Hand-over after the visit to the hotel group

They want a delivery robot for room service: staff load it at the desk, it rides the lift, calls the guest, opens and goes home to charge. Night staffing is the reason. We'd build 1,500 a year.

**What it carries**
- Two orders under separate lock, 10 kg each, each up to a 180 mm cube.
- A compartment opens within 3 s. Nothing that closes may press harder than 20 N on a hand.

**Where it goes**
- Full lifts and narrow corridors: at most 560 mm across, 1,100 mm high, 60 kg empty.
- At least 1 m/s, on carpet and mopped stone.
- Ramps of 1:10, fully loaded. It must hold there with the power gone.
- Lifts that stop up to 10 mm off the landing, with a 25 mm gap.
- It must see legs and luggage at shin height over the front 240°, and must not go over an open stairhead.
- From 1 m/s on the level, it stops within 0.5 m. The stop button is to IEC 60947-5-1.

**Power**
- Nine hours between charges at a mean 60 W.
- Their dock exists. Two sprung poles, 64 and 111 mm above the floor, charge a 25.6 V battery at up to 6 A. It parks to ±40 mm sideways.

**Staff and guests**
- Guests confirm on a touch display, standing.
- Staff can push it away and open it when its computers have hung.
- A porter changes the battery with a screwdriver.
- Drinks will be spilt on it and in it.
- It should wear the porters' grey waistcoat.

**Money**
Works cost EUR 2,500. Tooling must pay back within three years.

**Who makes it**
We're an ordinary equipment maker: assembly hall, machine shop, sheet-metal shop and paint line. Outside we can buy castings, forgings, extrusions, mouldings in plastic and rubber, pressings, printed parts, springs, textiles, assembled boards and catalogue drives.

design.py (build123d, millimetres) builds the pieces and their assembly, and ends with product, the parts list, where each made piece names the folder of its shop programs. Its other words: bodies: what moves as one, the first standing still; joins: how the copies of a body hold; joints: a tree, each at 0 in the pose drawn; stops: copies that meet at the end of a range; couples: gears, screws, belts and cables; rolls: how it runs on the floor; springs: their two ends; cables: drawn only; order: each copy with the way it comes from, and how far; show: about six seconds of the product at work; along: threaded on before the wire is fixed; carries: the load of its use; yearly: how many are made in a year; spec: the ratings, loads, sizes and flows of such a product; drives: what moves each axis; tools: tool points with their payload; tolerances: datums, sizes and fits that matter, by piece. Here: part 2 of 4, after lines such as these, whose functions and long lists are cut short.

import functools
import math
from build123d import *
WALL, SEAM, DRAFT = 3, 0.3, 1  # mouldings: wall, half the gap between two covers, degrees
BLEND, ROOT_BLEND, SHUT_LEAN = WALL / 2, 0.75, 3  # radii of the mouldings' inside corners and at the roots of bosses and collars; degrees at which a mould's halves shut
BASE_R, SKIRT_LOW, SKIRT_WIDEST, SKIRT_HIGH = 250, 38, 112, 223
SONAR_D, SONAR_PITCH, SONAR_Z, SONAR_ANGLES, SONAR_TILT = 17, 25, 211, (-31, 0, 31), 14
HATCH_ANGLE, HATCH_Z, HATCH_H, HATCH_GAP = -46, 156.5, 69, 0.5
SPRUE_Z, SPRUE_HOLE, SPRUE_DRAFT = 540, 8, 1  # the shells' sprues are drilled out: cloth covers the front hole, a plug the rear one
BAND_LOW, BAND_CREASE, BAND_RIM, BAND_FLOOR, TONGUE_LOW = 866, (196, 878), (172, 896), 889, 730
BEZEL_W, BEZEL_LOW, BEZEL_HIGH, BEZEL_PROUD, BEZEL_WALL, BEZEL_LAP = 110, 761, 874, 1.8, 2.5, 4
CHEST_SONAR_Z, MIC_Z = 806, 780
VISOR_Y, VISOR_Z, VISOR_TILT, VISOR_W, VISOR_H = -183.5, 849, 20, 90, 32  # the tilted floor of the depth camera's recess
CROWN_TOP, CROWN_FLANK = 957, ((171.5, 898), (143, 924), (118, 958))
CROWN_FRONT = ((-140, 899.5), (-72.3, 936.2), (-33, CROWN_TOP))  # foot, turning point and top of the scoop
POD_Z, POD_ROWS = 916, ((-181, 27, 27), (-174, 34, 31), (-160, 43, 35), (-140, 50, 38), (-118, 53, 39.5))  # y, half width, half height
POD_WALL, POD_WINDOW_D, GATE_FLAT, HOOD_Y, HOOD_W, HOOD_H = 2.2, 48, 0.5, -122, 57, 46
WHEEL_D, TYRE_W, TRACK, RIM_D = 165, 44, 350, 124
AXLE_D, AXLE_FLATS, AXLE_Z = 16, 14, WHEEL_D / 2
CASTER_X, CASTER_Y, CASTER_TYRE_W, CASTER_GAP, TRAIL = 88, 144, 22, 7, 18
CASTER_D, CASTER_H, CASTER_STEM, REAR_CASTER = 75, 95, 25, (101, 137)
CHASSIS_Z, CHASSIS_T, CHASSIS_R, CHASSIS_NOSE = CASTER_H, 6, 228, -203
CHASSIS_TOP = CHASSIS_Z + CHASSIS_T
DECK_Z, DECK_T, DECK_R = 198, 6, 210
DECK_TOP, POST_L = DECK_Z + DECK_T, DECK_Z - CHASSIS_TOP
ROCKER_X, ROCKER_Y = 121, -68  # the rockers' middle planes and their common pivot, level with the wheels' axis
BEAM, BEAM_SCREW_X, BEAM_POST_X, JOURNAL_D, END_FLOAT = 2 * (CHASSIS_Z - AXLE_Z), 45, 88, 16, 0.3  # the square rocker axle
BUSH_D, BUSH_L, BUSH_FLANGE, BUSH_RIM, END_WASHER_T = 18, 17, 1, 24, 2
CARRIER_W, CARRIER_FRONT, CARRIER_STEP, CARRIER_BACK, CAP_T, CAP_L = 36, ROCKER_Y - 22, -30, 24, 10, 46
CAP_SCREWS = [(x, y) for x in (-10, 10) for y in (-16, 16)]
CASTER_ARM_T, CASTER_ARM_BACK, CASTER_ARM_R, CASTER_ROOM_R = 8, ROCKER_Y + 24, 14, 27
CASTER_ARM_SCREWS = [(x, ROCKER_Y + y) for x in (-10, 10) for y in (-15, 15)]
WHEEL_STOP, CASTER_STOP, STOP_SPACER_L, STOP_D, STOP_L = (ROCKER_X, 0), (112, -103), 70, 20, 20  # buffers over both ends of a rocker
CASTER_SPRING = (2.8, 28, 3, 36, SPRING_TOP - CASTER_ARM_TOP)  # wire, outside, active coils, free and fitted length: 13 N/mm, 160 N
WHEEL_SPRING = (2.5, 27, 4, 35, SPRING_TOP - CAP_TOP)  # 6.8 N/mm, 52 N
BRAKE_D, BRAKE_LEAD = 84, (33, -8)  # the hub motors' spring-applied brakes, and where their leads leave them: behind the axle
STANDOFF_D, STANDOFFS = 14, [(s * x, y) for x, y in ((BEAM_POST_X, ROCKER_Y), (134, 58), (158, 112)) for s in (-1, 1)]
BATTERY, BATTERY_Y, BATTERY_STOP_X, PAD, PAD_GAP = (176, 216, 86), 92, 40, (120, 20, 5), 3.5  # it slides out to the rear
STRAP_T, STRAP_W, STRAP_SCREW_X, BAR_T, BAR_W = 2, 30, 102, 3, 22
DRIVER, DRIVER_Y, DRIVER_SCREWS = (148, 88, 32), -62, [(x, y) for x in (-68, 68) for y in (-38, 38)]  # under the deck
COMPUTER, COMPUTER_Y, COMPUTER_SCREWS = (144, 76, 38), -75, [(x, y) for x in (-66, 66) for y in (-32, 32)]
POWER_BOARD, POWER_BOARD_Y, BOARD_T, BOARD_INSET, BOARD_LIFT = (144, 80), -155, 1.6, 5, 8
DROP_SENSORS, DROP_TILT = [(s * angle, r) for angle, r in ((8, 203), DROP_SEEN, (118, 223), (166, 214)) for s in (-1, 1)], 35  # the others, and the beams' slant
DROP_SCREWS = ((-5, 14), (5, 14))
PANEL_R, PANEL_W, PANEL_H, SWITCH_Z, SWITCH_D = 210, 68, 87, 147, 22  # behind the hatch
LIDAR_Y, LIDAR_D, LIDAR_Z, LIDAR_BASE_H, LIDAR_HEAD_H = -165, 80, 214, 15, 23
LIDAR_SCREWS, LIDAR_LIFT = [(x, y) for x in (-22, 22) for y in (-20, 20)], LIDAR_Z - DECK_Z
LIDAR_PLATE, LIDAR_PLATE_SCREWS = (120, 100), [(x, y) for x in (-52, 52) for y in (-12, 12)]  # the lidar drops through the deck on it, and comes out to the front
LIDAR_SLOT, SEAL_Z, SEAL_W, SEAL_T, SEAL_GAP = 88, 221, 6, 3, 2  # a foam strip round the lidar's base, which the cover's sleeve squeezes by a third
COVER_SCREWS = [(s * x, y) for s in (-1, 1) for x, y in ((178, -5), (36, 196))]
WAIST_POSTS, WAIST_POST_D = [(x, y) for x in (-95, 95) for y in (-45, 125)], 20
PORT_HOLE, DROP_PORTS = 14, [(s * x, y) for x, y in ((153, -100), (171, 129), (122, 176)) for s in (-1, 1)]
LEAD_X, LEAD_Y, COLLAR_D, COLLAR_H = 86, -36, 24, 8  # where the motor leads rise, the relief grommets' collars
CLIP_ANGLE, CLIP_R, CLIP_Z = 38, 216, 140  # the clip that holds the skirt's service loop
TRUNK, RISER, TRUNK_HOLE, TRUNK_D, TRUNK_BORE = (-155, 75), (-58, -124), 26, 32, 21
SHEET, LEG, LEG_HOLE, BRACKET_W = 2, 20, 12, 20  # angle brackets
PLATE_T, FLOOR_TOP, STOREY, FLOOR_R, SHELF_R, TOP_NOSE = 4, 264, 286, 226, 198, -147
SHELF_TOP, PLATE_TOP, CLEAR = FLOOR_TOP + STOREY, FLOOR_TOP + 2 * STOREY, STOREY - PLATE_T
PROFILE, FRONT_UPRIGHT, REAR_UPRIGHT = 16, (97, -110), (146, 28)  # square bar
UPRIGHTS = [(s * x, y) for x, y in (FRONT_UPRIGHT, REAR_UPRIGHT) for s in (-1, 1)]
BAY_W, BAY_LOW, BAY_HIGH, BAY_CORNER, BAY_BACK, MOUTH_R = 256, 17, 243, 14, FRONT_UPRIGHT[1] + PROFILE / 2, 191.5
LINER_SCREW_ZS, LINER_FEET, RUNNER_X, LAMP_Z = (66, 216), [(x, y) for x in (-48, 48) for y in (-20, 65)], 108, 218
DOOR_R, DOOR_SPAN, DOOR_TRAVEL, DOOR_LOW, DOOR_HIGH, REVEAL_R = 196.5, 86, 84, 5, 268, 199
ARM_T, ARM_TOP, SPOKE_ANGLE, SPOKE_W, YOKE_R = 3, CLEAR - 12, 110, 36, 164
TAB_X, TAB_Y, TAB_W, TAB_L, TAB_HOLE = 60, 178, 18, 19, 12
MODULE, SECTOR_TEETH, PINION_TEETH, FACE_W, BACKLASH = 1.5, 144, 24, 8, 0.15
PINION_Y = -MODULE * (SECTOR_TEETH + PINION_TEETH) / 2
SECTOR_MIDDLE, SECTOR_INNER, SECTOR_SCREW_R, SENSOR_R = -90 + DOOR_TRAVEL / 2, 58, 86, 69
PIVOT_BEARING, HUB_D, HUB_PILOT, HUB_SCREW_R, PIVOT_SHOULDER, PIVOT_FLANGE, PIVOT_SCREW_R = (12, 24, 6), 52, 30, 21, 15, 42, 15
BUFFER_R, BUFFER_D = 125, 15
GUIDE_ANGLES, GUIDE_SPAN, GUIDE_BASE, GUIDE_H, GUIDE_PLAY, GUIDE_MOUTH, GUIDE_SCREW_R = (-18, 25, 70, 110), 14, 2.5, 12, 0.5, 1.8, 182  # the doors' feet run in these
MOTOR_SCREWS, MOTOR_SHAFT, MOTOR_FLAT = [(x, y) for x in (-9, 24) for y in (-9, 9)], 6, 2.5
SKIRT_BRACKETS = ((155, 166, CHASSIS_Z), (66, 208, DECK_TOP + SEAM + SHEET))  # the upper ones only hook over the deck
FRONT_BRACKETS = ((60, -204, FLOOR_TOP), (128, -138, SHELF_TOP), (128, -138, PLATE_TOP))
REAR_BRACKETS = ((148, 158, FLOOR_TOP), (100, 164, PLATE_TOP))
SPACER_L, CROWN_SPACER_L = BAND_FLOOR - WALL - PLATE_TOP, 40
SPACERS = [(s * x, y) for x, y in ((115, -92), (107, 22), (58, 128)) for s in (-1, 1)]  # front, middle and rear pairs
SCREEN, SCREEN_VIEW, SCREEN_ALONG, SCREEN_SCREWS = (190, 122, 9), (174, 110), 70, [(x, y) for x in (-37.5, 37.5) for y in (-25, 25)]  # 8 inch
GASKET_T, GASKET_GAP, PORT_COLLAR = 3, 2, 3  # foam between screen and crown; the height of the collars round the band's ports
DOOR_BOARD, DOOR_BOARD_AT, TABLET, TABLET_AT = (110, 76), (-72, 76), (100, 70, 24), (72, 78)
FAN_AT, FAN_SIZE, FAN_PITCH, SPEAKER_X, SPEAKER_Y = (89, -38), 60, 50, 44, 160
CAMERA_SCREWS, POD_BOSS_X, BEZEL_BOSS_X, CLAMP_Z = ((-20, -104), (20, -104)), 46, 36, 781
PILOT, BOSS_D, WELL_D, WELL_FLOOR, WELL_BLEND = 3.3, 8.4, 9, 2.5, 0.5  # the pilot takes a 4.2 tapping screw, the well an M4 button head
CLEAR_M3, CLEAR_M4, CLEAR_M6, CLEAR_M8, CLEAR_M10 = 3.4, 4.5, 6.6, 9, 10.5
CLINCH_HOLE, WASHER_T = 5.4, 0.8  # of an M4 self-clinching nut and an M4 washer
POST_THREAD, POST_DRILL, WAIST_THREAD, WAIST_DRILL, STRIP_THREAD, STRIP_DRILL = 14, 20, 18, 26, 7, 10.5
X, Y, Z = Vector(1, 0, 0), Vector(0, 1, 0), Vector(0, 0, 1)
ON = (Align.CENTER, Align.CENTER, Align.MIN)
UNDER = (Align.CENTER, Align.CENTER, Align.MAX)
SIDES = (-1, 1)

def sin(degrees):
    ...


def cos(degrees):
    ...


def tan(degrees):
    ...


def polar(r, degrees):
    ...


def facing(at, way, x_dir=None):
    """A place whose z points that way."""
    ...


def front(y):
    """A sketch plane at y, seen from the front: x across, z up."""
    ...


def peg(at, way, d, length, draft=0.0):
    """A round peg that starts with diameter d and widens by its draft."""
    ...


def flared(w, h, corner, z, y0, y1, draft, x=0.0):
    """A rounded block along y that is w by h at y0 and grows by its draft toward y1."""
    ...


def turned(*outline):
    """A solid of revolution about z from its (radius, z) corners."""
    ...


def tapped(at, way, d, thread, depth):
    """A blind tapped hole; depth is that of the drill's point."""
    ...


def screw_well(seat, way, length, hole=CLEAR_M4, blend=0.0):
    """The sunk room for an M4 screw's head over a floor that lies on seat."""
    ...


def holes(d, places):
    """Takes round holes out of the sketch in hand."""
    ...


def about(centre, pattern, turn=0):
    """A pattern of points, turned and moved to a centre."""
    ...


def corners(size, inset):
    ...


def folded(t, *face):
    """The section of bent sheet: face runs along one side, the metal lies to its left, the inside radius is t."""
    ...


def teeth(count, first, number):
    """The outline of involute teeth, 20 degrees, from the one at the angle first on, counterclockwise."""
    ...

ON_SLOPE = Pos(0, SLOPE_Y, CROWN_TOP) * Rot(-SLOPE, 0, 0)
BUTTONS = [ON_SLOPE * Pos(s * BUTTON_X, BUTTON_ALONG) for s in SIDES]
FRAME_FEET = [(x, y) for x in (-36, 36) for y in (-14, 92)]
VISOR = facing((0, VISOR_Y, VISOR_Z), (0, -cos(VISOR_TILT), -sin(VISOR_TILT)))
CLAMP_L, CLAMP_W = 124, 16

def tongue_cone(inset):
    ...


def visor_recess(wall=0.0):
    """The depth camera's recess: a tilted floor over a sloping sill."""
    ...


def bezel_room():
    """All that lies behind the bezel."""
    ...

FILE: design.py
def make_sensor_bezel():
    with BuildPart() as bezel:
        add(flared(BEZEL_W + 1, BEZEL_HIGH - BEZEL_LOW + 1, 8, (BEZEL_LOW + BEZEL_HIGH) / 2, -170, -205, -DRAFT))
        add(tongue_cone(-BEZEL_PROUD), mode=Mode.INTERSECT)
        add([bezel_room(), visor_recess()], mode=Mode.SUBTRACT)
        add(flared(VISOR_W - 12, 20, 3, VISOR_Z + 0.5, -170, -190, DRAFT), mode=Mode.SUBTRACT)
        add([peg((s * SONAR_PITCH / 2, -190, CHEST_SONAR_Z), -Y, SONAR_D, 15) for s in SIDES], mode=Mode.SUBTRACT)
        add(peg((0, -190, MIC_Z), -Y, 3, 15), mode=Mode.SUBTRACT)
    return bezel.part


def crown_flank(inset=0.0):
    """The crown's flank, turned about z. Inside, it runs straight out through the rim."""
    with BuildPart() as cone:
        with BuildSketch(Plane.XZ):
            with BuildLine():
                flank = ThreePointArc(*[(r - 1.4 * inset, z) for r, z in CROWN_FLANK])
                foot = flank @ 0 - (flank % 0) * 24 if inset else Vector(CROWN_FLANK[0][0] + 0.03, BAND_RIM[1])
                top = flank @ 1 + ((flank % 1) * 14 if inset else (-8, 12))
                Polyline(flank @ 1, top, (0, top.Y), (0, foot.Y), foot, flank @ 0)
            make_face()
        revolve(axis=Axis.Z)
    return cone.part


def crown_scoop(inset=0.0):
    """What lies under the crown's scooped front and its flat top."""
    foot, turn, top = CROWN_FRONT
    with BuildPart() as scoop:
        with BuildSketch(Plane.YZ):
            with BuildLine():
                toe = TangentArc((foot[0], foot[1] - 1.3 * inset), (turn[0] + 0.83 * inset, turn[1] - 0.56 * inset), tangent=(1, 0.02))
                brow = TangentArc((top[0], top[1] - inset), toe @ 1, tangent=(-1, 0))
                Polyline(brow @ 0, (180, top[1] - inset), (180, 880), (-180, 880), (-180, foot[1] - 1 - 1.3 * inset), toe @ 0)
            make_face()
        extrude(amount=180, both=True)
    return scoop.part


def crown_hood(inset=0.0):
    """The hood over the pod or its room, which runs out at the front."""
    with BuildPart() as hood:
        with BuildSketch(front(HOOD_Y - 2 * inset)):
            with BuildLine():
                arch = EllipticalCenterArc((0, POD_Z), HOOD_W - inset, HOOD_H - inset, start_angle=SHUT_LEAN, arc_size=180 - 2 * SHUT_LEAN)
                Polyline(arch @ 0, arch @ 0 - (arch % 0) * 36, arch @ 1 + (arch % 1) * 36, arch @ 1)
            make_face()
        extrude(amount=HOOD_Y - 20)
    return hood.part


CROWN_WELLS = [(x, y, BAND_FLOOR + CROWN_SPACER_L * (k < 2)) for k, (x, y) in enumerate(SPACERS[2:])]


def crown_feet():
    """Stock for the rear bosses, which reach below the rim."""
    return [peg((x, y, z - 1), Z, 2 * WELL_D, BAND_RIM[1] - z + 2) for x, y, z in CROWN_WELLS if z < BAND_RIM[1]]


@functools.cache
def crown_room():
    """The rooms under the top and under the hood. The hood's mouth leans, so that the core shuts there on the cavity at an angle."""
    back, wide, high = POD_ROWS[-1]
    with BuildPart() as room:
        with BuildPart() as hood:
            add(crown_hood(WALL))
            add(crown_flank(WALL), mode=Mode.INTERSECT)
            fillet(hood.edges(Select.NEW).filter_by(lambda edge: abs((edge @ 0.5).X) < wide and (edge @ 0.5).Y > HOOD_Y - WALL), BLEND)
            with BuildSketch(front(back + 12)):  # the arch over the pod's back
                with Locations((0, POD_Z)):
                    Ellipse(wide + 0.6, high + 0.6)
                split(bisect_by=Plane(origin=(0, POD_Z + 6, 0), z_dir=Y), keep=Keep.TOP)
            extrude(amount=21)
            split(bisect_by=Plane(origin=(0, HOOD_Y - 0.2, POD_Z + high - 2), z_dir=(0, cos(SHUT_LEAN), -sin(SHUT_LEAN))))
            split(bisect_by=Plane(ON_SLOPE * Pos(0, 0, -WALL)), keep=Keep.BOTTOM)
        with BuildPart() as top:
            add(crown_scoop(WALL))
            split(bisect_by=Plane(ON_SLOPE * Pos(0, 0, -WALL)), keep=Keep.BOTTOM)
            fillet(top.edges().sort_by_distance(ON_SLOPE.position)[0], 4 * WALL)
            add(crown_flank(WALL), mode=Mode.INTERSECT)
            fillet(top.edges().filter_by(lambda edge: edge.geom_type != GeomType.LINE and edge.bounding_box().min.Z > BAND_RIM[1] - 2), BLEND)
        add([peg(at, Z, WELL_D + 4.5, 60, DRAFT) for at in CROWN_WELLS], mode=Mode.SUBTRACT)  # bosses
        fillet(room.edges(Select.NEW).filter_by_position(Axis.Z, BAND_RIM[1], CROWN_TOP), ROOT_BLEND)
    return room.part


def make_crown(drilled=True):
    with BuildPart() as crown:
        add(crown_scoop())
        add(crown_hood())
        fillet(crown.edges(Select.NEW).filter_by_position(Axis.Y, HOOD_Y + 1, 19), BLEND)
        split(bisect_by=Plane(ON_SLOPE), keep=Keep.BOTTOM)
        add(crown_flank(), mode=Mode.INTERSECT)
        add(crown_feet())
        add(crown_room(), mode=Mode.SUBTRACT)
        with BuildSketch(Plane.XY.offset(BAND_FLOOR)):  # notch for the pod
            with BuildLine():
                for s in SIDES:
                    Spline(*[(s * (a + 1), y) for y, a, b in POD_ROWS[:-1]], (s * (POD_ROWS[-1][1] + 0.5), HOOD_Y - 0.5))
                Line((-POD_ROWS[0][1] - 1, POD_ROWS[0][0]), (POD_ROWS[0][1] + 1, POD_ROWS[0][0]))
                Line((-POD_ROWS[-1][1] - 0.5, HOOD_Y - 0.5), (POD_ROWS[-1][1] + 0.5, HOOD_Y - 0.5))
            make_face()
        extrude(amount=20, mode=Mode.SUBTRACT)
        add([hollow for at in CROWN_WELLS for hollow in screw_well(at, Z, 60, blend=WELL_BLEND)], mode=Mode.SUBTRACT)
        with BuildPart(mode=Mode.SUBTRACT):  # the screen's window
            for z, more in ((-WALL - 0.5, 0), (1, 2.6)):
                with BuildSketch(Plane(ON_SLOPE * Pos(0, SCREEN_ALONG, z))):
                    RectangleRounded(SCREEN_VIEW[0] + 2 * more, SCREEN_VIEW[1] + 2 * more, 3 + more)
            loft(ruled=True)
        if drilled:
            with Locations(*BUTTONS):  # IEC 60947-5-1 panel holes
                Cylinder(SWITCH_D / 2 + 0.25, 10, mode=Mode.SUBTRACT)
    return crown.part


# ================================================================ chassis
def bracket_screws(brackets, z, sides):
    """Where the feet of the covers' brackets are screwed to the plate at z."""
    return [(s * x, side * (abs(y) - LEG_HOLE)) for x, y, level in brackets if level == z for side in sides for s in SIDES]


CASTERS = [(s * x, y) for x, y in ((CASTER_X, -CASTER_Y), REAR_CASTER) for s in SIDES]
ROCKER_STOPS = [(s * x, y) for s in SIDES for x, y in (CASTER_STOP, WHEEL_STOP)]
BEAM_SCREWS = [(s * BEAM_SCREW_X, ROCKER_Y) for s in SIDES]
PANEL_FEET = [(s * 25, LEG_HOLE - PANEL_R) for s in SIDES]
DROP_HOLES = [at for angle, r in DROP_SENSORS for at in about(polar(r, angle - 90), DROP_SCREWS, angle)]
POWER_BOARD_HOLES = about((0, POWER_BOARD_Y), corners(POWER_BOARD, BOARD_INSET))
LIDAR_FEET = about((0, LIDAR_Y), LIDAR_SCREWS)
STRAP_SCREWS, BAR_Y = [(s * STRAP_SCREW_X, 0) for s in SIDES], BATTERY_Y + BATTERY[1] / 2 + PAD_GAP
BATTERY_BRACKETS = ((BATTERY_STOP_X, BATTERY_Y - BATTERY[1] / 2), (STRAP_SCREW_X, BAR_Y))  # the front stops, and the seats of the bar
CASTER_ARM_ANGLE = math.degrees(math.atan2(CASTER_X - ROCKER_X, CASTER_Y + CARRIER_FRONT))


def rocker_window():
    """The room of the left wheel, brake, rocker, caster swivel and motor lead in the chassis plate."""
    inboard, outboard, tyre_x, tyre_y = ROCKER_X - CARRIER_W / 2 - 3, ROCKER_X + CARRIER_W / 2 + 6, (TRACK - TYRE_W) / 2 - 4, WHEEL_D / 2 + 4.5
    brake_x, brake_y = ROCKER_X + CARRIER_W / 2 - 3, BRAKE_D / 2 + 3
    swivel = about(CASTERS[1], [(s * CASTER_ROOM_R, 0) for s in SIDES], CASTER_ARM_ANGLE)
    with BuildSketch() as window:
        Polygon((LEAD_X - 10, CARRIER_BACK + 4), (LEAD_X - 10, LEAD_Y - 8), (inboard, LEAD_Y - 8), (inboard, CARRIER_FRONT + 4), *swivel, (outboard, -tyre_y),
                (BASE_R, -tyre_y), (BASE_R, tyre_y), (tyre_x, tyre_y), (tyre_x, brake_y), (brake_x, brake_y), (brake_x, CARRIER_BACK + 4), align=None)
        with Locations(CASTERS[1]):
            Circle(CASTER_ROOM_R)
    return window.sketch


def make_chassis_plate():
    with BuildPart() as plate:
        with BuildSketch() as blank:
            Circle(CHASSIS_R)
            with Locations((0, CHASSIS_NOSE - 50)):
                Rectangle(400, 100, mode=Mode.SUBTRACT)
            add([rocker_window(), rocker_window().mirror(Plane.YZ)], mode=Mode.SUBTRACT)
            fillet([v for v in blank.vertices() if math.dist((abs(v.X), v.Y), CASTERS[1]) > CASTER_ROOM_R + 1], 4)
            holes(CLEAR_M10, CASTERS[2:])
            holes(CLEAR_M6, STANDOFFS)
            holes(PORT_HOLE, DROP_PORTS)
            holes(6, BEAM_SCREWS)
            holes(4, about((0, BATTERY_Y), STRAP_SCREWS) + [(s * x, y - LEG_HOLE) for x, y in BATTERY_BRACKETS for s in SIDES])
            holes(4, bracket_screws(SKIRT_BRACKETS, CHASSIS_Z, SIDES) + about((0, COMPUTER_Y), COMPUTER_SCREWS) + about((0, 0), PANEL_FEET, HATCH_ANGLE))
            holes(3, POWER_BOARD_HOLES + DROP_HOLES)
        extrude(amount=CHASSIS_T)
    return plate.part


def make_deck():
    with BuildPart() as deck:
        with BuildSketch() as blank:
            Circle(DECK_R)
            with Locations((0, LIDAR_Y - LIDAR_D / 2)):  # the lidar's way out
                SlotCenterToCenter(LIDAR_D, LIDAR_SLOT, rotation=90, mode=Mode.SUBTRACT)
            fillet(blank.vertices().group_by(Axis.Y)[0], 3)
            holes(CLEAR_M8, WAIST_POSTS)
            holes(CLEAR_M6, STANDOFFS)
            holes(TRUNK_HOLE, [TRUNK])
            holes(6, ROCKER_STOPS)
            holes(4, COVER_SCREWS + about((0, DRIVER_Y), DRIVER_SCREWS) + about((0, LIDAR_Y), LIDAR_PLATE_SCREWS))
        extrude(amount=DECK_T)
    return deck.part


def make_lidar_plate():
    """It shuts the deck's slot from below, out to the rim, so that the power board is roofed all over."""
    with BuildPart() as plate:
        with BuildSketch() as blank:
            Rectangle(*LIDAR_PLATE)
            with Locations((0, -LIDAR_Y)):
                Circle(DECK_R, mode=Mode.INTERSECT)
            fillet(blank.vertices(), 6)
            holes(PORT_HOLE, [(0, 0)])
            holes(CLEAR_M4, LIDAR_PLATE_SCREWS)
            holes(CLEAR_M3, LIDAR_SCREWS)
        extrude(amount=-DECK_T)
    return plate.part


def post(d, length, screw, thread, drill):
    """A round post, tapped at both ends."""
    with BuildPart() as bar:
        Cylinder(d / 2, length, align=ON)
        chamfer(bar.edges().filter_by(GeomType.CIRCLE), 0.5)
        add([tapped((0, 0, 0), Z, screw, thread, drill), tapped((0, 0, length), -Z, screw, thread, drill)], mode=Mode.SUBTRACT)
    return bar.part


WAIST_L = FLOOR_TOP - PLATE_T - DECK_TOP


def make_standoff():
    return post(STANDOFF_D, POST_L, 6, POST_THREAD, POST_DRILL)


def make_waist_post():
    return post(WAIST_POST_D, WAIST_L, 8, WAIST_THREAD, WAIST_DRILL)


TRUNK_SPIGOT, TRUNK_SPIGOT_L, TRUNK_L = TRUNK_HOLE - 0.5, 3.5, WAIST_L - 0.3


def make_trunk_post():
    """The hollow post that takes the cables across the lidar's gap; a spigot at each end sits in a plate."""
    with BuildPart() as tube:
        Cylinder(TRUNK_D / 2, TRUNK_L, align=ON)
        with Locations((0, 0, -TRUNK_SPIGOT_L)):
            Cylinder(TRUNK_SPIGOT / 2, TRUNK_L + 2 * TRUNK_SPIGOT_L, align=ON)
        rims = tube.edges().filter_by(GeomType.CIRCLE).sort_by(Axis.Z)
        chamfer([rims[0], rims[-1]], 0.5)
        Hole(TRUNK_BORE / 2)
    return tube.part


SEAT_Z = CHASSIS_Z - AXLE_Z  # the carrier's top, over the wheel's axis
CLAMP_FACE, GROOVE_W, GROOVE_FLOOR = AXLE_FLATS / 2 - 1, AXLE_D + 0.2, -AXLE_FLATS / 2  # the axle stands 1 proud of its groove, so that the cap squeezes it
CARRIER_THREAD, CARRIER_DRILL, SEAT_CHAMFER = 19, 24, 0.4
BEAM_END, JOURNAL_L, JOURNAL = ROCKER_X - CARRIER_W / 2 - BUSH_FLANGE - END_FLOAT / 2, CARRIER_W + 2 * BUSH_FLANGE + END_FLOAT, JOURNAL_D - 0.03
BEAM_HOLES = [s * x for x in (BEAM_SCREW_X, BEAM_POST_X) for s in SIDES]


def make_rocker_axle():
    """One bar carries both rockers, so that the drive wheels stand parallel. It lies along z."""
    with BuildPart() as axle:
        Box(BEAM, BEAM, 2 * BEAM_END)
        Cylinder(JOURNAL / 2, 2 * (BEAM_END + JOURNAL_L))  # e8 journals of the bushes
        rims = axle.edges().filter_by(GeomType.CIRCLE).sort_by(Axis.Z)
        chamfer([rims[0], rims[-1]], 0.5)
        add([tapped(s * (BEAM_END + JOURNAL_L) * Z, -s * Z, 6, WAIST_THREAD, WAIST_DRILL) for s in SIDES], mode=Mode.SUBTRACT)
        add([peg((-BEAM / 2, 0, z), X, CLEAR_M6, BEAM) for z in BEAM_HOLES], mode=Mode.SUBTRACT)
    return axle.part


def make_wheel_carrier():
    """The rocker's body: the motor's axle is clamped at its back, the caster arm screwed to its front. Its origin lies on the wheel's axis."""
    with BuildPart() as carrier:
        with Locations((0, (CARRIER_FRONT + CARRIER_BACK) / 2, SEAT_Z)):
            Box(CARRIER_W, CARRIER_BACK - CARRIER_FRONT, CARRIER_W, align=UNDER)
        with Locations((0, (CARRIER_STEP + CARRIER_BACK) / 2, CLAMP_FACE)):
            Box(CARRIER_W, CARRIER_BACK - CARRIER_STEP, SEAT_Z, align=ON, mode=Mode.SUBTRACT)
        with Locations((0, 0, GROOVE_FLOOR)):
            Box(CARRIER_W, GROOVE_W, AXLE_FLATS, align=ON, mode=Mode.SUBTRACT)
        add(peg((-CARRIER_W / 2, ROCKER_Y, 0), X, BUSH_D, CARRIER_W), mode=Mode.SUBTRACT)  # H7 seat of the bushes
        chamfer(carrier.edges().filter_by(GeomType.CIRCLE), SEAT_CHAMFER)
        for z, screws in ((CLAMP_FACE, CAP_SCREWS), (SEAT_Z, CASTER_ARM_SCREWS)):
            add([tapped((x, y, z), -Z, 6, CARRIER_THREAD, CARRIER_DRILL) for x, y in screws], mode=Mode.SUBTRACT)
    return carrier.part


def make_axle_cap():
    """Bridges the axle's flat; its four screws are tightened to 5 N m."""
    with BuildPart() as cap:
        with BuildSketch():
            RectangleRounded(CARRIER_W - 1, CAP_L, 3)
            holes(CLEAR_M6, CAP_SCREWS)
        extrude(amount=CAP_T)
    return cap.part


def make_caster_arm():
    """The left one; the right one is the same piece turned over."""
    stem, half = (CASTER_X - ROCKER_X, -CASTER_Y), CARRIER_W / 2
    with BuildPart() as arm:
        with BuildSketch() as blank:
            tip = about(stem, [(s * CASTER_ARM_R, 0) for s in SIDES], CASTER_ARM_ANGLE)
            Polygon((half, CASTER_ARM_BACK), (-half, CASTER_ARM_BACK), (-half, CARRIER_FRONT), *tip, (half, CARRIER_FRONT), align=None)
            fillet(blank.vertices().filter_by_position(Axis.Y, CARRIER_FRONT - 1, 0), 5)
            with Locations(stem):
                Circle(CASTER_ARM_R)
            holes(CLEAR_M10, [stem])
            holes(CLEAR_M6, CASTER_ARM_SCREWS)
        extrude(amount=CASTER_ARM_T / 2, both=True)
    return arm.part


def coil_spring(wire, outside, coils, free, fitted):
    """A compression spring with closed and ground ends, as the room that it takes at its fitted length."""
    with BuildPart() as spring:
        Cylinder(outside / 2, fitted, align=ON)
        Hole(outside / 2 - wire)
    return spring.part


def make_caster_spring():
    return coil_spring(*CASTER_SPRING)


def make_wheel_spring():
    """It stands between the heads of the axle cap's screws, where the caster spring doesn't fit."""
    return coil_spring(*WHEEL_SPRING)


def make_battery_strap():
    """The pack slides in under it. Its origin lies under the battery."""
    half, flange, top = BATTERY[0] / 2 + 1, STRAP_SCREW_X + 9, BATTERY[2] + PAD_GAP
    with BuildPart() as strap:
        with BuildSketch(Plane.XZ):
            add(folded(STRAP_T, (-flange, 0), (-half, 0), (-half, top), (half, top), (half, 0), (flange, 0)))
        extrude(amount=STRAP_W / 2, both=True)
        with Locations(*STRAP_SCREWS):
            Hole(CLEAR_M4 / 2)
    return strap.part


def make_battery_bar():
    """Its pad presses the pack forward onto two stops."""
    with BuildPart() as bar:
        with BuildSketch():
            RectangleRounded(2 * STRAP_SCREW_X + BRACKET_W, BAR_W, 3)
            holes(CLEAR_M4, STRAP_SCREWS)
        extrude(amount=BAR_T)
    return bar.part


def make_angle_bracket():
    """The outer corner lies on the origin, the foot along y, the leg along z. The leg's hole takes a clinch nut, or lets the bracket be set."""
    with BuildPart() as bracket:
        with BuildSketch(Plane.YZ):
            add(folded(SHEET, (0, LEG), (0, 0), (LEG, 0)))
        extrude(amount=BRACKET_W / 2, both=True)
        add([peg((0, LEG_HOLE, 0), Z, CLEAR_M4, SHEET), peg((0, 0, LEG_HOLE), Y, CLINCH_HOLE, SHEET)], mode=Mode.SUBTRACT)
    return bracket.part


def make_switch_panel():
    """Built facing the front, with its origin on the robot's axis."""
    with BuildPart() as panel:
        with BuildSketch(Plane.YZ):
            add(folded(SHEET, (-PANEL_R, PANEL_H), (-PANEL_R, 0), (LEG - PANEL_R, 0)))
        extrude(amount=PANEL_W / 2, both=True)
        add(peg((0, -PANEL_R, SWITCH_Z - CHASSIS_TOP), Y, SWITCH_D + 0.5, SHEET), mode=Mode.SUBTRACT)
        with Locations(*PANEL_FEET):
            Hole(CLEAR_M4 / 2)
    return panel.part


def circuit_board(size):
    with BuildPart() as board:
        with BuildSketch():
            RectangleRounded(*size, 3)
            holes(3.2, corners(size, BOARD_INSET))
        extrude(amount=BOARD_T)
    return board.part


def make_power_board():
    return circuit_board(POWER_BOARD)


def make_door_board():
    return circuit_board(DOOR_BOARD)


# ================================================================ upper frame and bays
GUIDE_SCREWS = [polar(GUIDE_SCREW_R, s * 4) for s in SIDES]
GUIDE_HOLES = [at for a in GUIDE_ANGLES for at in about((0, 0), GUIDE_SCREWS, a)]
PIVOT_SCREWS = [polar(PIVOT_SCREW_R, a) for a in (90, 210, 330)]
HUB_SCREWS = [polar(HUB_SCREW_R, SPOKE_ANGLE + a) for a in (0, 120, 240)]
SECTOR_SCREWS = [polar(SECTOR_SCREW_R, SECTOR_MIDDLE + a) for a in (-28, 0, 28)]
END_SWITCH_ANGLES, END_SWITCH_SCREWS = (SECTOR_MIDDLE, SECTOR_MIDDLE - DOOR_TRAVEL), ((0, -8), (0, 8))
BUFFER_ASIDE = math.degrees(math.asin((SPOKE_W / 2 + BUFFER_D / 2 + 0.5) / BUFFER_R))
BUFFERS = [polar(BUFFER_R, SPOKE_ANGLE + BUFFER_ASIDE), polar(BUFFER_R, SPOKE_ANGLE - DOOR_TRAVEL - BUFFER_ASIDE)]
SHELF_BRACKETS = [((s * (FRONT_UPRIGHT[0] + PROFILE / 2), FRONT_UPRIGHT[1]), s * X) for s in SIDES] + [((s * REAR_UPRIGHT[0], REAR_UPRIGHT[1] - PROFILE / 2), -Y) for s in SIDES]
AIR_HOLES = [(s * 150, -55) for s in SIDES]
DOOR_BOARD_HOLES = about(DOOR_BOARD_AT, corners(DOOR_BOARD, BOARD_INSET))
TABLET_HOLES, FAN_HOLES = about(TABLET_AT, corners(TABLET, 4)), about(FAN_AT, corners((FAN_PITCH, FAN_PITCH), 0))
SPEAKER_SCREWS = ((-22, -16), (22, -16))
SPEAKER_HOLES = [at for s in SIDES for at in about((s * SPEAKER_X, SPEAKER_Y), SPEAKER_SCREWS)]


def door_drive_holes():
    """What a plate needs to carry the door below it."""
    holes(PIVOT_SHOULDER + 0.2, [(0, 0)])
    holes(14, [(0, PINION_Y)])
    holes(TRUNK_HOLE, [TRUNK, RISER])
    holes(CLEAR_M3, about((0, PINION_Y), MOTOR_SCREWS) + [at for a in END_SWITCH_ANGLES for at in about(polar(SENSOR_R, a), END_SWITCH_SCREWS, a)])
    with Locations(*[Rot(0, 0, a) * Pos(SENSOR_R, 0) for a in END_SWITCH_ANGLES]):  # passes a switch's JST XHP-3 plug, 9.8 x 5.7
        RectangleRounded(12, 7, 1, mode=Mode.SUBTRACT)
    holes(4, PIVOT_SCREWS + BUFFERS)


def make_cargo_floor():
    with BuildPart() as floor:
        with BuildSketch():
            Circle(FLOOR_R)
            holes(CLEAR_M8, WAIST_POSTS)
            holes(CLEAR_M6, UPRIGHTS)
            holes(TRUNK_HOLE, [TRUNK, *AIR_HOLES])
            holes(4, GUIDE_HOLES)
            holes(4, bracket_screws(FRONT_BRACKETS, FLOOR_TOP, [-1]) + bracket_screws(REAR_BRACKETS, FLOOR_TOP, [1]))
        extrude(amount=-PLATE_T)
    return floor.part


def make_shelf():
    with BuildPart() as shelf:
        with BuildSketch():
            Circle(SHELF_R)
            with Locations(*UPRIGHTS):
                RectangleRounded(PROFILE + 2, PROFILE + 2, 1, mode=Mode.SUBTRACT)
            door_drive_holes()
            holes(TRUNK_HOLE, AIR_HOLES)
            holes(4, GUIDE_HOLES)
            holes(4, bracket_screws(FRONT_BRACKETS, SHELF_TOP, [-1]) + [tuple(Vector(at) + way * LEG_HOLE) for at, way in SHELF_BRACKETS])
        extrude(amount=-PLATE_T)
    return shelf.part


def make_top_plate():
    with BuildPart() as plate:
        with BuildSketch() as blank:
            Circle(SHELF_R)
            with Locations((0, TOP_NOSE - 50)):
                Rectangle(400, 100, mode=Mode.SUBTRACT)
            fillet(blank.vertices(), 6)
            door_drive_holes()
            holes(FAN_SIZE - 4, [FAN_AT])
            holes(CLEAR_M6, UPRIGHTS)
            holes(4, bracket_screws(FRONT_BRACKETS, PLATE_TOP, [-1]) + bracket_screws(REAR_BRACKETS, PLATE_TOP, [1]) + SPACERS)
            holes(3, DOOR_BOARD_HOLES + TABLET_HOLES + FAN_HOLES + SPEAKER_HOLES)
        extrude(amount=-PLATE_T)
    return plate.part


UPRIGHT_L = 2 * STOREY - PLATE_T
UPRIGHT_HOLES = [(Y, storey + z) for storey in (0, STOREY) for z in LINER_SCREW_ZS] + [(X, z) for z in (CLEAR - LEG_HOLE, STOREY + LEG_HOLE)]  # way, height


def make_upright():
    """Its tapped cross holes set the heights of the shelf and the liners; it fits either way up."""
    with BuildPart() as upright:
        Box(PROFILE, PROFILE, UPRIGHT_L, align=ON)
        add([tapped((0, 0, z), way, 6, POST_THREAD, POST_DRILL) for z, way in ((0, Z), (UPRIGHT_L, -Z))], mode=Mode.SUBTRACT)
        add([peg(z * Z - way * PROFILE / 2, way, 4, PROFILE) for way, z in UPRIGHT_HOLES], mode=Mode.SUBTRACT)
    return upright.part

def bay_body(inset):
    """A bay's room (inset 0) or its liner's outside. The floor is level; the core is drawn 1 degree above it."""
    with BuildPart() as bay:
        for y in (BAY_BACK + WALL + inset, MOUTH_R + 5):
            less = (MOUTH_R - y) * tan(DRAFT)
            with BuildSketch(front(y)):
                with Locations((0, (BAY_LOW + BAY_HIGH) / 2 - less)):
                    RectangleRounded(BAY_W - 2 * inset - 2 * less, BAY_HIGH - BAY_LOW - 2 * inset - 2 * less, BAY_CORNER - WALL - inset - less / 4)
        loft(ruled=True)
        fillet(bay.edges().group_by(Axis.Y)[0], BLEND - inset)
    return bay.part


LAMP_PORT, LAMP_PORT_D = (0, BAY_BACK, LAMP_Z), 10
SPILL, SPILL_WALL, SPILL_Y = (216, 210, 14), 2, 18
SPILL_PEGS, PEG_D, PEG_L = [(s * 80, 0) for s in SIDES], 12, 5
PEG_HOLES = [(*at, BAY_LOW - WALL) for at in about((0, SPILL_Y), SPILL_PEGS)]


def make_bay_liner(drilled=True):
    """Its origin lies on the robot's axis, on the plate below."""
    root = BAY_LOW - WALL + 0.05
    with BuildPart() as liner:
        add(bay_body(-WALL))
        for s in SIDES:  # runners
            with BuildPart():
                for y, low, thick in ((10, BAY_LOW - WALL - 2, 1.2), (60, 0, 2.1), (175, 0, 4.2)):
                    with BuildSketch(front(y)) as rib:
                        half = [(thick / 2, low), (thick / 2, root), (thick / 2 + 2 * BLEND, root), (thick / 2 + 2 * BLEND, root + 1)]
                        Polygon(*[(s * RUNNER_X + way * x, z) for way in SIDES for x, z in half[::way]], align=None)
                        fillet(rib.vertices().group_by(Axis.Y)[1].sort_by(Axis.X)[1:3], BLEND)
                loft(ruled=True)
        with Locations((0, 0, -5)):
            Cylinder(MOUTH_R, STOREY, align=ON, mode=Mode.INTERSECT)
        add(bay_body(0), mode=Mode.SUBTRACT)
        add([peg((s * FRONT_UPRIGHT[0], BAY_BACK, z), Y, CLEAR_M4, WALL) for s in SIDES for z in LINER_SCREW_ZS], mode=Mode.SUBTRACT)
        if drilled:  # takes the sprue away, and passes the lamp's lead
            add(peg(LAMP_PORT, Y, LAMP_PORT_D, WALL), mode=Mode.SUBTRACT)
            add([peg(Vector(at) - Z, Z, PEG_D + 0.5, WALL + 2) for at in PEG_HOLES], mode=Mode.SUBTRACT)
    return liner.part


def spill_body(inset):
    with BuildPart() as body:
        for z in (inset, SPILL[2] + inset):
            with BuildSketch(Plane.XY.offset(z)):
                more = z * tan(15) - inset
                RectangleRounded(SPILL[0] + 2 * more, SPILL[1] + 2 * more, 16 + more)
        loft(ruled=True)
        fillet(body.edges().group_by(Axis.Z)[0], 5 - inset)
        add([peg((*at, inset), -Z, PEG_D - 2 * inset, PEG_L, -3 * DRAFT) for at in SPILL_PEGS])
    return body.part


def make_spill_tray():
    """Two hollow pegs drop into the liner's floor, so that a parcel can't drag it into the door's path; it lifts out."""
    with BuildPart() as tray:
        add(spill_body(0))
        add(spill_body(SPILL_WALL), mode=Mode.SUBTRACT)
    return tray.part


# ================================================================ doors
DOOR_SEATS = [(s * TAB_X, TAB_Y, ARM_TOP - TAB_HOLE) for s in SIDES]


def door_room():
    with BuildPart() as room:
        with Locations((0, 0, -60)):
            Cylinder(DOOR_R - WALL, STOREY + 120, align=ON)
        add([peg(at, Y, WELL_D + 4.5, 20, DRAFT) for at in DOOR_SEATS], mode=Mode.SUBTRACT)
    return room.part


def make_door():
    """Its origin lies on the pivot's axis, on the plate below."""
    with BuildPart() as door:
        with BuildSketch(Plane.XY.offset(DOOR_LOW)):
            Circle(DOOR_R)
            Polygon((0, 0), polar(300, 90 - DOOR_SPAN / 2), polar(300, 90 + DOOR_SPAN / 2), align=None, mode=Mode.INTERSECT)
        extrude(amount=DOOR_HIGH - DOOR_LOW)
        add(door_room(), mode=Mode.SUBTRACT)
        add([hollow for at in DOOR_SEATS for hollow in screw_well(at, Y, 20)], mode=Mode.SUBTRACT)
    return door.part


def make_door_guide():
    """A length of channel with flared mouths, which holds the door's foot from both sides. Its origin lies on the pivot's axis, its middle on +x."""
    half, inner, outer = GUIDE_SPAN / 2, DOOR_R - WALL, DOOR_R
    with BuildPart() as guide:
        with BuildSketch():
            Circle(outer + 3)
            Circle(GUIDE_SCREW_R - 7, mode=Mode.SUBTRACT)
            Polygon((0, 0), polar(300, -half), polar(300, half), align=None, mode=Mode.INTERSECT)
            holes(CLEAR_M4, GUIDE_SCREWS)
        extrude(amount=GUIDE_BASE)
        for r, way in ((inner, -1), (outer, 1)):
            for z, less in ((GUIDE_BASE, 0), (GUIDE_H, 0.1)):
                face, mouth, back, end = r + way * (GUIDE_PLAY + less), r + way * (GUIDE_MOUTH + less), r + way * (3 - less), half - less
                with BuildSketch(Plane.XY.offset(z)):
                    with BuildLine():
                        ThreePointArc(*[polar(back, a) for a in (-end, 0, end)])
                        ThreePointArc(*[polar(face, a) for a in (-half / 2, 0, half / 2)])
                        for s in SIDES:
                            Polyline(polar(face, s * half / 2), polar(mouth, s * end), polar(back, s * end))
                    make_face()
            loft(ruled=True)
    return guide.part


def make_door_arm():
    """A spoke from the hub to a yoke that carries the door; a tail carries the sector. Its top face is z = 0."""
    bend, reach = TAB_Y - 2 * ARM_T, TAB_X + TAB_W / 2
    with BuildPart() as arm:
        with BuildSketch():
            Polygon((-reach, 140), (reach, 140), (reach, bend), (-reach, bend), align=None)
            with Locations((0, 165)):
                RectangleRounded(2 * (reach - TAB_W - ARM_T), 38, 4)
            with Locations(*[(s * (reach - TAB_W - ARM_T / 2), bend) for s in SIDES]):  # reliefs
                SlotOverall(8, ARM_T, rotation=90, mode=Mode.SUBTRACT)
            Circle(YOKE_R, mode=Mode.SUBTRACT)
            with Locations(Rot(0, 0, SPOKE_ANGLE)):
                Rectangle(YOKE_R + 4, SPOKE_W, align=(Align.MIN, Align.CENTER))
            with BuildSketch():
                Circle(SECTOR_SCREW_R + 9)
                Polygon((0, 0), *[polar(200, SECTOR_MIDDLE + a) for a in (-35, 35)], align=None, mode=Mode.INTERSECT)
            Circle(HUB_D / 2 + 8)
            holes(HUB_PILOT + 0.3, [(0, 0)])
            holes(CLEAR_M4, HUB_SCREWS)
            holes(CLINCH_HOLE, SECTOR_SCREWS)
        extrude(amount=-ARM_T)
        for x, y, z in DOOR_SEATS:
            with BuildSketch(Plane.YZ.offset(x)):
                add(folded(ARM_T, (TAB_Y, -TAB_L), (TAB_Y, 0), (bend - 2, 0)))
            extrude(amount=TAB_W / 2, both=True)
            add(peg((x, y, -TAB_HOLE), -Y, CLINCH_HOLE, ARM_T), mode=Mode.SUBTRACT)
    return arm.part


HUB_L, HUB_SEAT, HUB_LIP, HUB_LIP_BORE = 3 * PIVOT_BEARING[2], PIVOT_BEARING[1] - 0.01, 2.5, 21


def make_door_hub():
    """Hangs under the arm. Its lip rests on the upper bearing; the spacer places the lower one."""
    with BuildPart() as hub:
        Cylinder(HUB_D / 2, HUB_L, align=UNDER)
        Cylinder(HUB_PILOT / 2, HUB_LIP, align=ON)
        Cylinder(HUB_SEAT / 2, HUB_L, align=UNDER, mode=Mode.SUBTRACT)  # M7 seat of two 6901 bearings
        rims = hub.edges().filter_by(GeomType.CIRCLE).group_by(Axis.Z)
        chamfer(rims[0] + rims[-1], 0.5)
        Hole(HUB_LIP_BORE / 2)
        with Locations(*HUB_SCREWS):
            Hole(2)
    return hub.part


PIVOT_HEAD, PIVOT_NECK, PIVOT_L = 4, STOREY - ARM_TOP + ARM_T, HUB_L - 0.2
PIVOT_THREAD, PIVOT_DRILL = 11, 16


def make_door_pivot():
    """Its flange lies on the plate, at z = 0."""
    with BuildPart() as pivot:
        Cylinder(PIVOT_FLANGE / 2, PIVOT_HEAD, align=ON)
        Cylinder(PIVOT_SHOULDER / 2 - 0.05, PIVOT_NECK, align=UNDER)
        Cylinder(PIVOT_BEARING[0] / 2, PIVOT_NECK + PIVOT_L, align=UNDER)  # h6 journal of two 6901 bearings
        rims = pivot.edges().filter_by(GeomType.CIRCLE).sort_by(Axis.Z)
        chamfer([rims[0], rims[-1]], 0.5)
        add(tapped((0, 0, -PIVOT_NECK - PIVOT_L), Z, 5, PIVOT_THREAD, PIVOT_DRILL), mode=Mode.SUBTRACT)
        with Locations(*PIVOT_SCREWS):
            Hole(CLEAR_M4 / 2)
    return pivot.part


def make_bearing_spacer():
    with BuildPart() as spacer:
        Cylinder(PIVOT_SHOULDER / 2, PIVOT_BEARING[2], align=ON)
        Hole(PIVOT_BEARING[0] / 2 + 0.1)
    return spacer.part


SECTOR_WEB, SECTOR_RIM_R, SECTOR_COUNT, SECTOR_MAGNET = 3, 103, 41, polar(SENSOR_R, SECTOR_MIDDLE)


def magnet_pocket():
    """Open below: the door arm shuts the magnet in."""
    return peg((*SECTOR_MAGNET, 3.2), -Z, 6.15, 3.2, DRAFT)


def make_door_sector():
    first = -90 - 3 * 360 / SECTOR_TEETH
    with BuildPart() as sector:
        with BuildSketch():
            with BuildLine():
                rack = teeth(SECTOR_TEETH, first, SECTOR_COUNT)
                add(rack)
                ends = sorted((rack @ 0, rack @ 1), key=lambda p: p.X)
                inner = [p.normalized() * SECTOR_INNER for p in ends]
                Line(ends[0], inner[0])
                Line(ends[1], inner[1])
                ThreePointArc(inner[0], polar(SECTOR_INNER, SECTOR_MIDDLE), inner[1])
            make_face()
        extrude(amount=FACE_W)
        add(peg((0, 0, SECTOR_WEB), Z, 2 * SECTOR_RIM_R, FACE_W, DRAFT), mode=Mode.SUBTRACT)
        add(peg((*SECTOR_MAGNET, 5), -Z, 10, 2.5, DRAFT))
        add(magnet_pocket(), mode=Mode.SUBTRACT)
        with Locations(*SECTOR_SCREWS):
            Hole(CLEAR_M4 / 2)
    return sector.part


PINION_W, PINION_HUB, PINION_HUB_L = FACE_W + 2, 16, 8


def make_door_pinion():
    with BuildPart() as pinion:
        with BuildSketch():
            add(Face(teeth(PINION_TEETH, 0, PINION_TEETH)))
        extrude(amount=PINION_W)
        Cylinder(PINION_HUB / 2, PINION_HUB_L, align=UNDER)
        Hole(MOTOR_SHAFT / 2)  # H7
        add(peg((0, 0, -PINION_HUB_L / 2), X, 4, PINION_HUB), mode=Mode.SUBTRACT)
    return pinion.part


# ================================================================ head
CAMERA_BACK, DEPTH_SCREWS, POD_CAMERA_SCREWS = 22.3, [(s * 22.5, 0) for s in SIDES], [(s * 12, 0) for s in SIDES]
POD_BACK = facing((0, POD_ROWS[-1][0], POD_Z), -Y)
SCREEN_PLACE = ON_SLOPE * Pos(0, SCREEN_ALONG, -WALL - GASKET_GAP - SCREEN[2])
GASKET_OUTER, GASKET_INNER = (SCREEN[0] - 1, SCREEN[1] - 1, 4), (SCREEN_VIEW[0] + 1, SCREEN_VIEW[1] + 1, 3)


def make_screen_gasket():
    """Closed-cell foam, drawn at its free thickness; the crown squeezes it by a third."""
    with BuildPart() as gasket:
        with BuildSketch():
            RectangleRounded(*GASKET_OUTER)
            RectangleRounded(*GASKET_INNER, mode=Mode.SUBTRACT)
        extrude(amount=GASKET_T)
    return gasket.part


def make_bezel_clamp():
    with BuildPart() as clamp:
        with BuildSketch():
            Rectangle(CLAMP_L, CLAMP_W)
            holes(CLEAR_M4, [(s * BEZEL_BOSS_X, 0) for s in SIDES])
        extrude(amount=SHEET)
    return clamp.part


def make_camera_window():
    with BuildPart() as window:
        with BuildSketch():
            RectangleRounded(VISOR_W - 3, VISOR_H - 4, 2)
        extrude(amount=1)
    return window.part


def make_depth_camera_bracket():
    low, roof = (VISOR * Pos(0, -11, -CAMERA_BACK)).position, BAND_FLOOR - WALL
    with BuildPart() as bracket:
        with BuildSketch(Plane.YZ):
            add(folded(SHEET, (CAMERA_SCREWS[0][1] + 9, roof), (low.Y - (roof - low.Z) * tan(VISOR_TILT), roof), (low.Y, low.Z)))
        extrude(amount=30, both=True)
        with Locations(*[VISOR * Pos(x, y, -CAMERA_BACK) for x, y in DEPTH_SCREWS]):
            Cylinder(CLEAR_M3 / 2, 3 * SHEET, mode=Mode.SUBTRACT)
        with Locations(VISOR * Pos(0, 0, -CAMERA_BACK)):
            Cylinder(6, 3 * SHEET, mode=Mode.SUBTRACT)
        add([peg((x, y, roof), -Z, CLINCH_HOLE, SHEET) for x, y in CAMERA_SCREWS], mode=Mode.SUBTRACT)
    return bracket.part


def make_pod_bracket():
    back = POD_ROWS[-1][0]
    with BuildPart() as bracket:
        with BuildSketch(Plane.YZ):
            add(folded(SHEET, (back, POD_Z + 10), (back, BAND_FLOOR), (CAMERA_SCREWS[0][1] + 9, BAND_FLOOR)))
        extrude(amount=POD_BOSS_X + 5.5, both=True)
        for d, places in ((CLEAR_M3, POD_CAMERA_SCREWS), (CLEAR_M4, [(s * POD_BOSS_X, 0) for s in SIDES]), (10, [(0, 0)])):
            add([peg((x, back, POD_Z), Y, d, SHEET) for x, _ in places], mode=Mode.SUBTRACT)
        add([peg((x, y, BAND_FLOOR), Z, CLEAR_M4, SHEET) for x, y in CAMERA_SCREWS], mode=Mode.SUBTRACT)
    return bracket.part


def make_screen_frame():
    high, low = ((SCREEN_PLACE * Pos(0, s * 42)).position for s in SIDES)
    toe, heel, top = FRAME_FEET[0][1] - 9, FRAME_FEET[1][1] + 9, BAND_FLOOR + SHEET
    with BuildPart() as frame:
        with BuildSketch(Plane.YZ):
            add(folded(SHEET, (heel, top), (low.Y, top), (low.Y, low.Z), (high.Y, high.Z), (high.Y, top), (toe, top)))
        extrude(amount=46, both=True)
        with Locations(*[SCREEN_PLACE * Pos(x, y) for x, y in SCREEN_SCREWS]):
            Cylinder(CLEAR_M3 / 2, 3 * SHEET, mode=Mode.SUBTRACT)
        with Locations(SCREEN_PLACE):
            Cylinder(13, 3 * SHEET, mode=Mode.SUBTRACT)
        add([peg((x, y, BAND_FLOOR), Z, CLINCH_HOLE, SHEET) for x, y in FRAME_FEET], mode=Mode.SUBTRACT)
    return frame.part


# ================================================================ bought parts
PITCH = {3: 0.5, 4: 0.7, 5: 0.8, 6: 1, 8: 1.25, 10: 1.5, 22: 1.5}
BUTTON_HEADS, SOCKETS = {3: (5.7, 1.65, 2), 4: (7.6, 2.2, 2.5), 5: (9.5, 2.75, 3)}, {6: (10, 5), 8: (13, 6)}


def hexagon(across_flats, z, height, mode=Mode.ADD):
    with BuildSketch(Plane.XY.offset(z)) as section:
        RegularPolygon(across_flats / 2, 6, major_radius=False)
    extrude(section.sketch, amount=height, mode=mode)


@functools.cache
def screw(name):
    """ISO 7380 button head, ISO 4762 cap screw or a pan-head tapping screw, by its catalogue name."""
    kind, size = name.split()
    d, length = (float(v) for v in size.lstrip("M").split("x"))
    shank = [(0, -length), (0.4 * d, -length), (d / 2, 0.1 * d - length), (d / 2, 0)]
    if kind == "ISO7380":
        head, high, key = BUTTON_HEADS[d]
        outline = [*shank, (head / 2, 0), (head / 2, 0.15 * high), (0.4 * head, 0.6 * high), (0.24 * head, high), (0, high)]
    elif kind == "ISO4762":
        (head, key), high = SOCKETS[d], d
        outline = [*shank, (head / 2, 0), (head / 2, 0.9 * high), (0.45 * head, high), (0, high)]
    else:
        head, high, key = 8, 3.5, 2.8
        outline = [(0, -length), (0.4, -length), (d / 2, 3.4 - length), (d / 2, 0), (head / 2, 0), (head / 2, 2), (2.6, high), (0, high)]
    with BuildPart() as part:
        add(turned(*outline))
        hexagon(key, high, -0.55 * high, Mode.SUBTRACT)
    return part.part


def ring(bore, outside, height):
    return turned((bore / 2, 0), (outside / 2, 0), (outside / 2, height), (bore / 2, height))


def disc(d, height):
    return turned((0, 0), (d / 2, 0), (d / 2, height), (0, height))


def nut(d, across_flats, height, collar=0.0):
    with BuildPart() as part:
        hexagon(across_flats, 0, height)
        Cylinder(across_flats / 2 - 0.5, height + collar, align=ON)
        Hole(d / 2)
    return part.part


def spacer(d, across_flats, length, stud):
    """A hexagon spacer with a stud below and a thread above."""
    with BuildPart() as part:
        hexagon(across_flats, 0, length)
        Cylinder(d / 2, stud, align=UNDER)
        add(peg((0, 0, length), -Z, d, min(length - 1, 12)), mode=Mode.SUBTRACT)
    return part.part


def buffer(d, length, stud, stud_l):
    """A rubber buffer that hangs by its stud."""
    with BuildPart() as part:
        Cylinder(d / 2, length, align=UNDER)
        fillet(part.edges().sort_by(Axis.Z)[0], 1)
        Cylinder(stud / 2, stud_l, align=ON)
    return part.part


def set_screw():
    with BuildPart() as part:
        add(turned((0, 0), (2, 0), (2, -4.3), (1.25, -5), (0, -5)))
        hexagon(2, 0, -2.3, Mode.SUBTRACT)
    return part.part


def rocker_bush():
    """The flange lies on z = 0; the sleeve is 0.09 over its H7 seat, and its bore is E10 once it is pressed in."""
    bore, seat, end = JOURNAL_D / 2 + 0.03, BUSH_D / 2 + 0.045, BUSH_FLANGE - BUSH_L
    return turned((bore, BUSH_FLANGE), (BUSH_RIM / 2, BUSH_FLANGE), (BUSH_RIM / 2, 0), (seat, 0), (seat, end + 0.5), (seat - 0.3, end), (bore, end))


def grommet(hole, bore, plate, collar=0):
    seat, bore = hole / 2, bore / 2
    top = [(bore, collar), (COLLAR_D / 2, collar), (COLLAR_D / 2, 2)] if collar else [(bore, 2)]
    return turned(*top, (seat + 3, 2), (seat + 3, 0), (seat, 0), (seat, -plate), (seat + 1, -plate), (seat, -plate - 2), (bore, -plate - 2))


def cable_tie():
    """Drawn before it is pulled tight: in use it squeezes the collar onto the loom"""
    with BuildPart() as part:
        Cylinder(COLLAR_D / 2 + 1.2, 3.6, align=ON)
        with Locations((0, -COLLAR_D / 2 - 2)):
            Box(6, 5, 4.6, align=ON)
        Hole(COLLAR_D / 2)
    return part.part


def cable_clip():
    eye = CLIP_Z - CHASSIS_TOP
    with BuildPart() as part:
        Box(12, 16, 1.5, align=ON)
        Box(3, 8, eye, align=ON)
        add(peg((0, -4, eye), Y, 14, 8))
        add(peg((0, -4, eye), Y, 11, 8), mode=Mode.SUBTRACT)
    return part.part


def end_switch():
    """Its lead leaves in a sleeve, which passes the plate."""
    with BuildPart() as part:
        add(case((10, 24, 5), 2, END_SWITCH_SCREWS, 3, 5))
        Cylinder(2.1, PLATE_T + 0.5, align=UNDER)
    return part.part


def hole_plug():
    return turned((0, 1.2), (3, 1), (5.5, 0.3), (5.5, 0), (SPRUE_HOLE / 2 + 0.2, 0), (SPRUE_HOLE / 2 + 0.2, -4), (3.5, -5), (0, -5))


AXLE_SHOULDER = ROCKER_X + CARRIER_W / 2 - TRACK / 2  # along the hub motor's own z, which points outward
AXLE_END = AXLE_SHOULDER - CARRIER_W - 2


def hub_motor_stator():
    """The fixed axle with its two flats, through whose inner end the lead leaves, and the wound stack of 27 teeth."""
    end = AXLE_END
    with BuildPart() as stator:
        add(turned((0, end), (7.5, end), (8, end + 0.5), (8, AXLE_SHOULDER), (11, AXLE_SHOULDER), (11, -20), (8.5, -20), (8.5, -10), (11, -10), (11, -2), (34, -2), (34, -13), (52, -13),
                   (52, 13), (34, 13), (34, 2), (11, 2), (11, 10), (8.5, 10), (8.5, 19.5), (0, 19.5)))
        with Locations(*[(s * (AXLE_FLATS / 2 + 2), 0, AXLE_SHOULDER) for s in SIDES]):
            Box(4, AXLE_D, 40, align=UNDER, mode=Mode.SUBTRACT)
        with PolarLocations(47, 27):
            Box(12, 2, 26, mode=Mode.SUBTRACT)
    return stator.part


def hub_motor_rotor():
    """The magnet ring between two covers, which hold the bearings."""
    r, w = RIM_D / 2, TYRE_W / 2
    return turned((0, w), (24, w), (28, w - 3), (r - 6, w - 3), (r - 4, w - 1), (r, w - 1), (r, 1 - w), (r - 4, 1 - w), (r - 6, 3 - w), (28, 3 - w), (24, -w), (11.3, -w), (11.3, -20.5), (15, -20.5), (15, -20),
                  (17.5, -20), (17.5, -10), (22, -10), (22, -16), (52.6, -16), (52.6, 16), (22, 16), (22, 10), (17.5, 10), (17.5, 20), (15, 20), (15, 20.5), (0, 20.5))


def hub_motor_brake():
    """Coil, springs and friction disc in one housing, which is fast to the axle beside the inner cover."""
    r, back, face = BRAKE_D / 2, AXLE_SHOULDER + 0.5, -TYRE_W / 2
    return turned((11, back), (r - 1, back), (r, back + 1), (r, face + 2.5), (28.5, face + 2.5), (24.5, face - 0.5), (11, face - 0.5))


def tyre():
    with BuildPart() as part:
        Cylinder(WHEEL_D / 2, TYRE_W)
        fillet(part.edges().filter_by(GeomType.CIRCLE), 16)
        Hole(RIM_D / 2)
    return part.part


def caster_stem():
    """The caster's origin lies on the floor, under its swivel."""
    race, top = CASTER_H - 9, CASTER_H + CASTER_STEM
    return turned((0, race + 6.2), (8.1, race + 6.2), (8.1, race), (21, race), (23, race + 2), (23, CASTER_H), (5, CASTER_H), (5, top - 0.8), (4.2, top), (0, top))


def caster_fork():
    race, hub = CASTER_H - 9, CASTER_D / 2
    with BuildPart() as fork:
        add(turned((0, race - 7), (19, race - 7), (22, race - 4), (22, race), (8, race), (8, race + 6), (0, race + 6)))
        with BuildSketch(Plane.YZ):
            Polygon((-TRAIL - 9, hub - 4), (-TRAIL, hub - 11), (-TRAIL + 10, hub - 6), (16, race - 6), (-19, race - 6), (-TRAIL - 12, hub + 20), align=None)
            holes(8.1, [(-TRAIL, hub)])
        extrude(amount=CASTER_GAP / 2 - 0.2, both=True)
    return fork.part
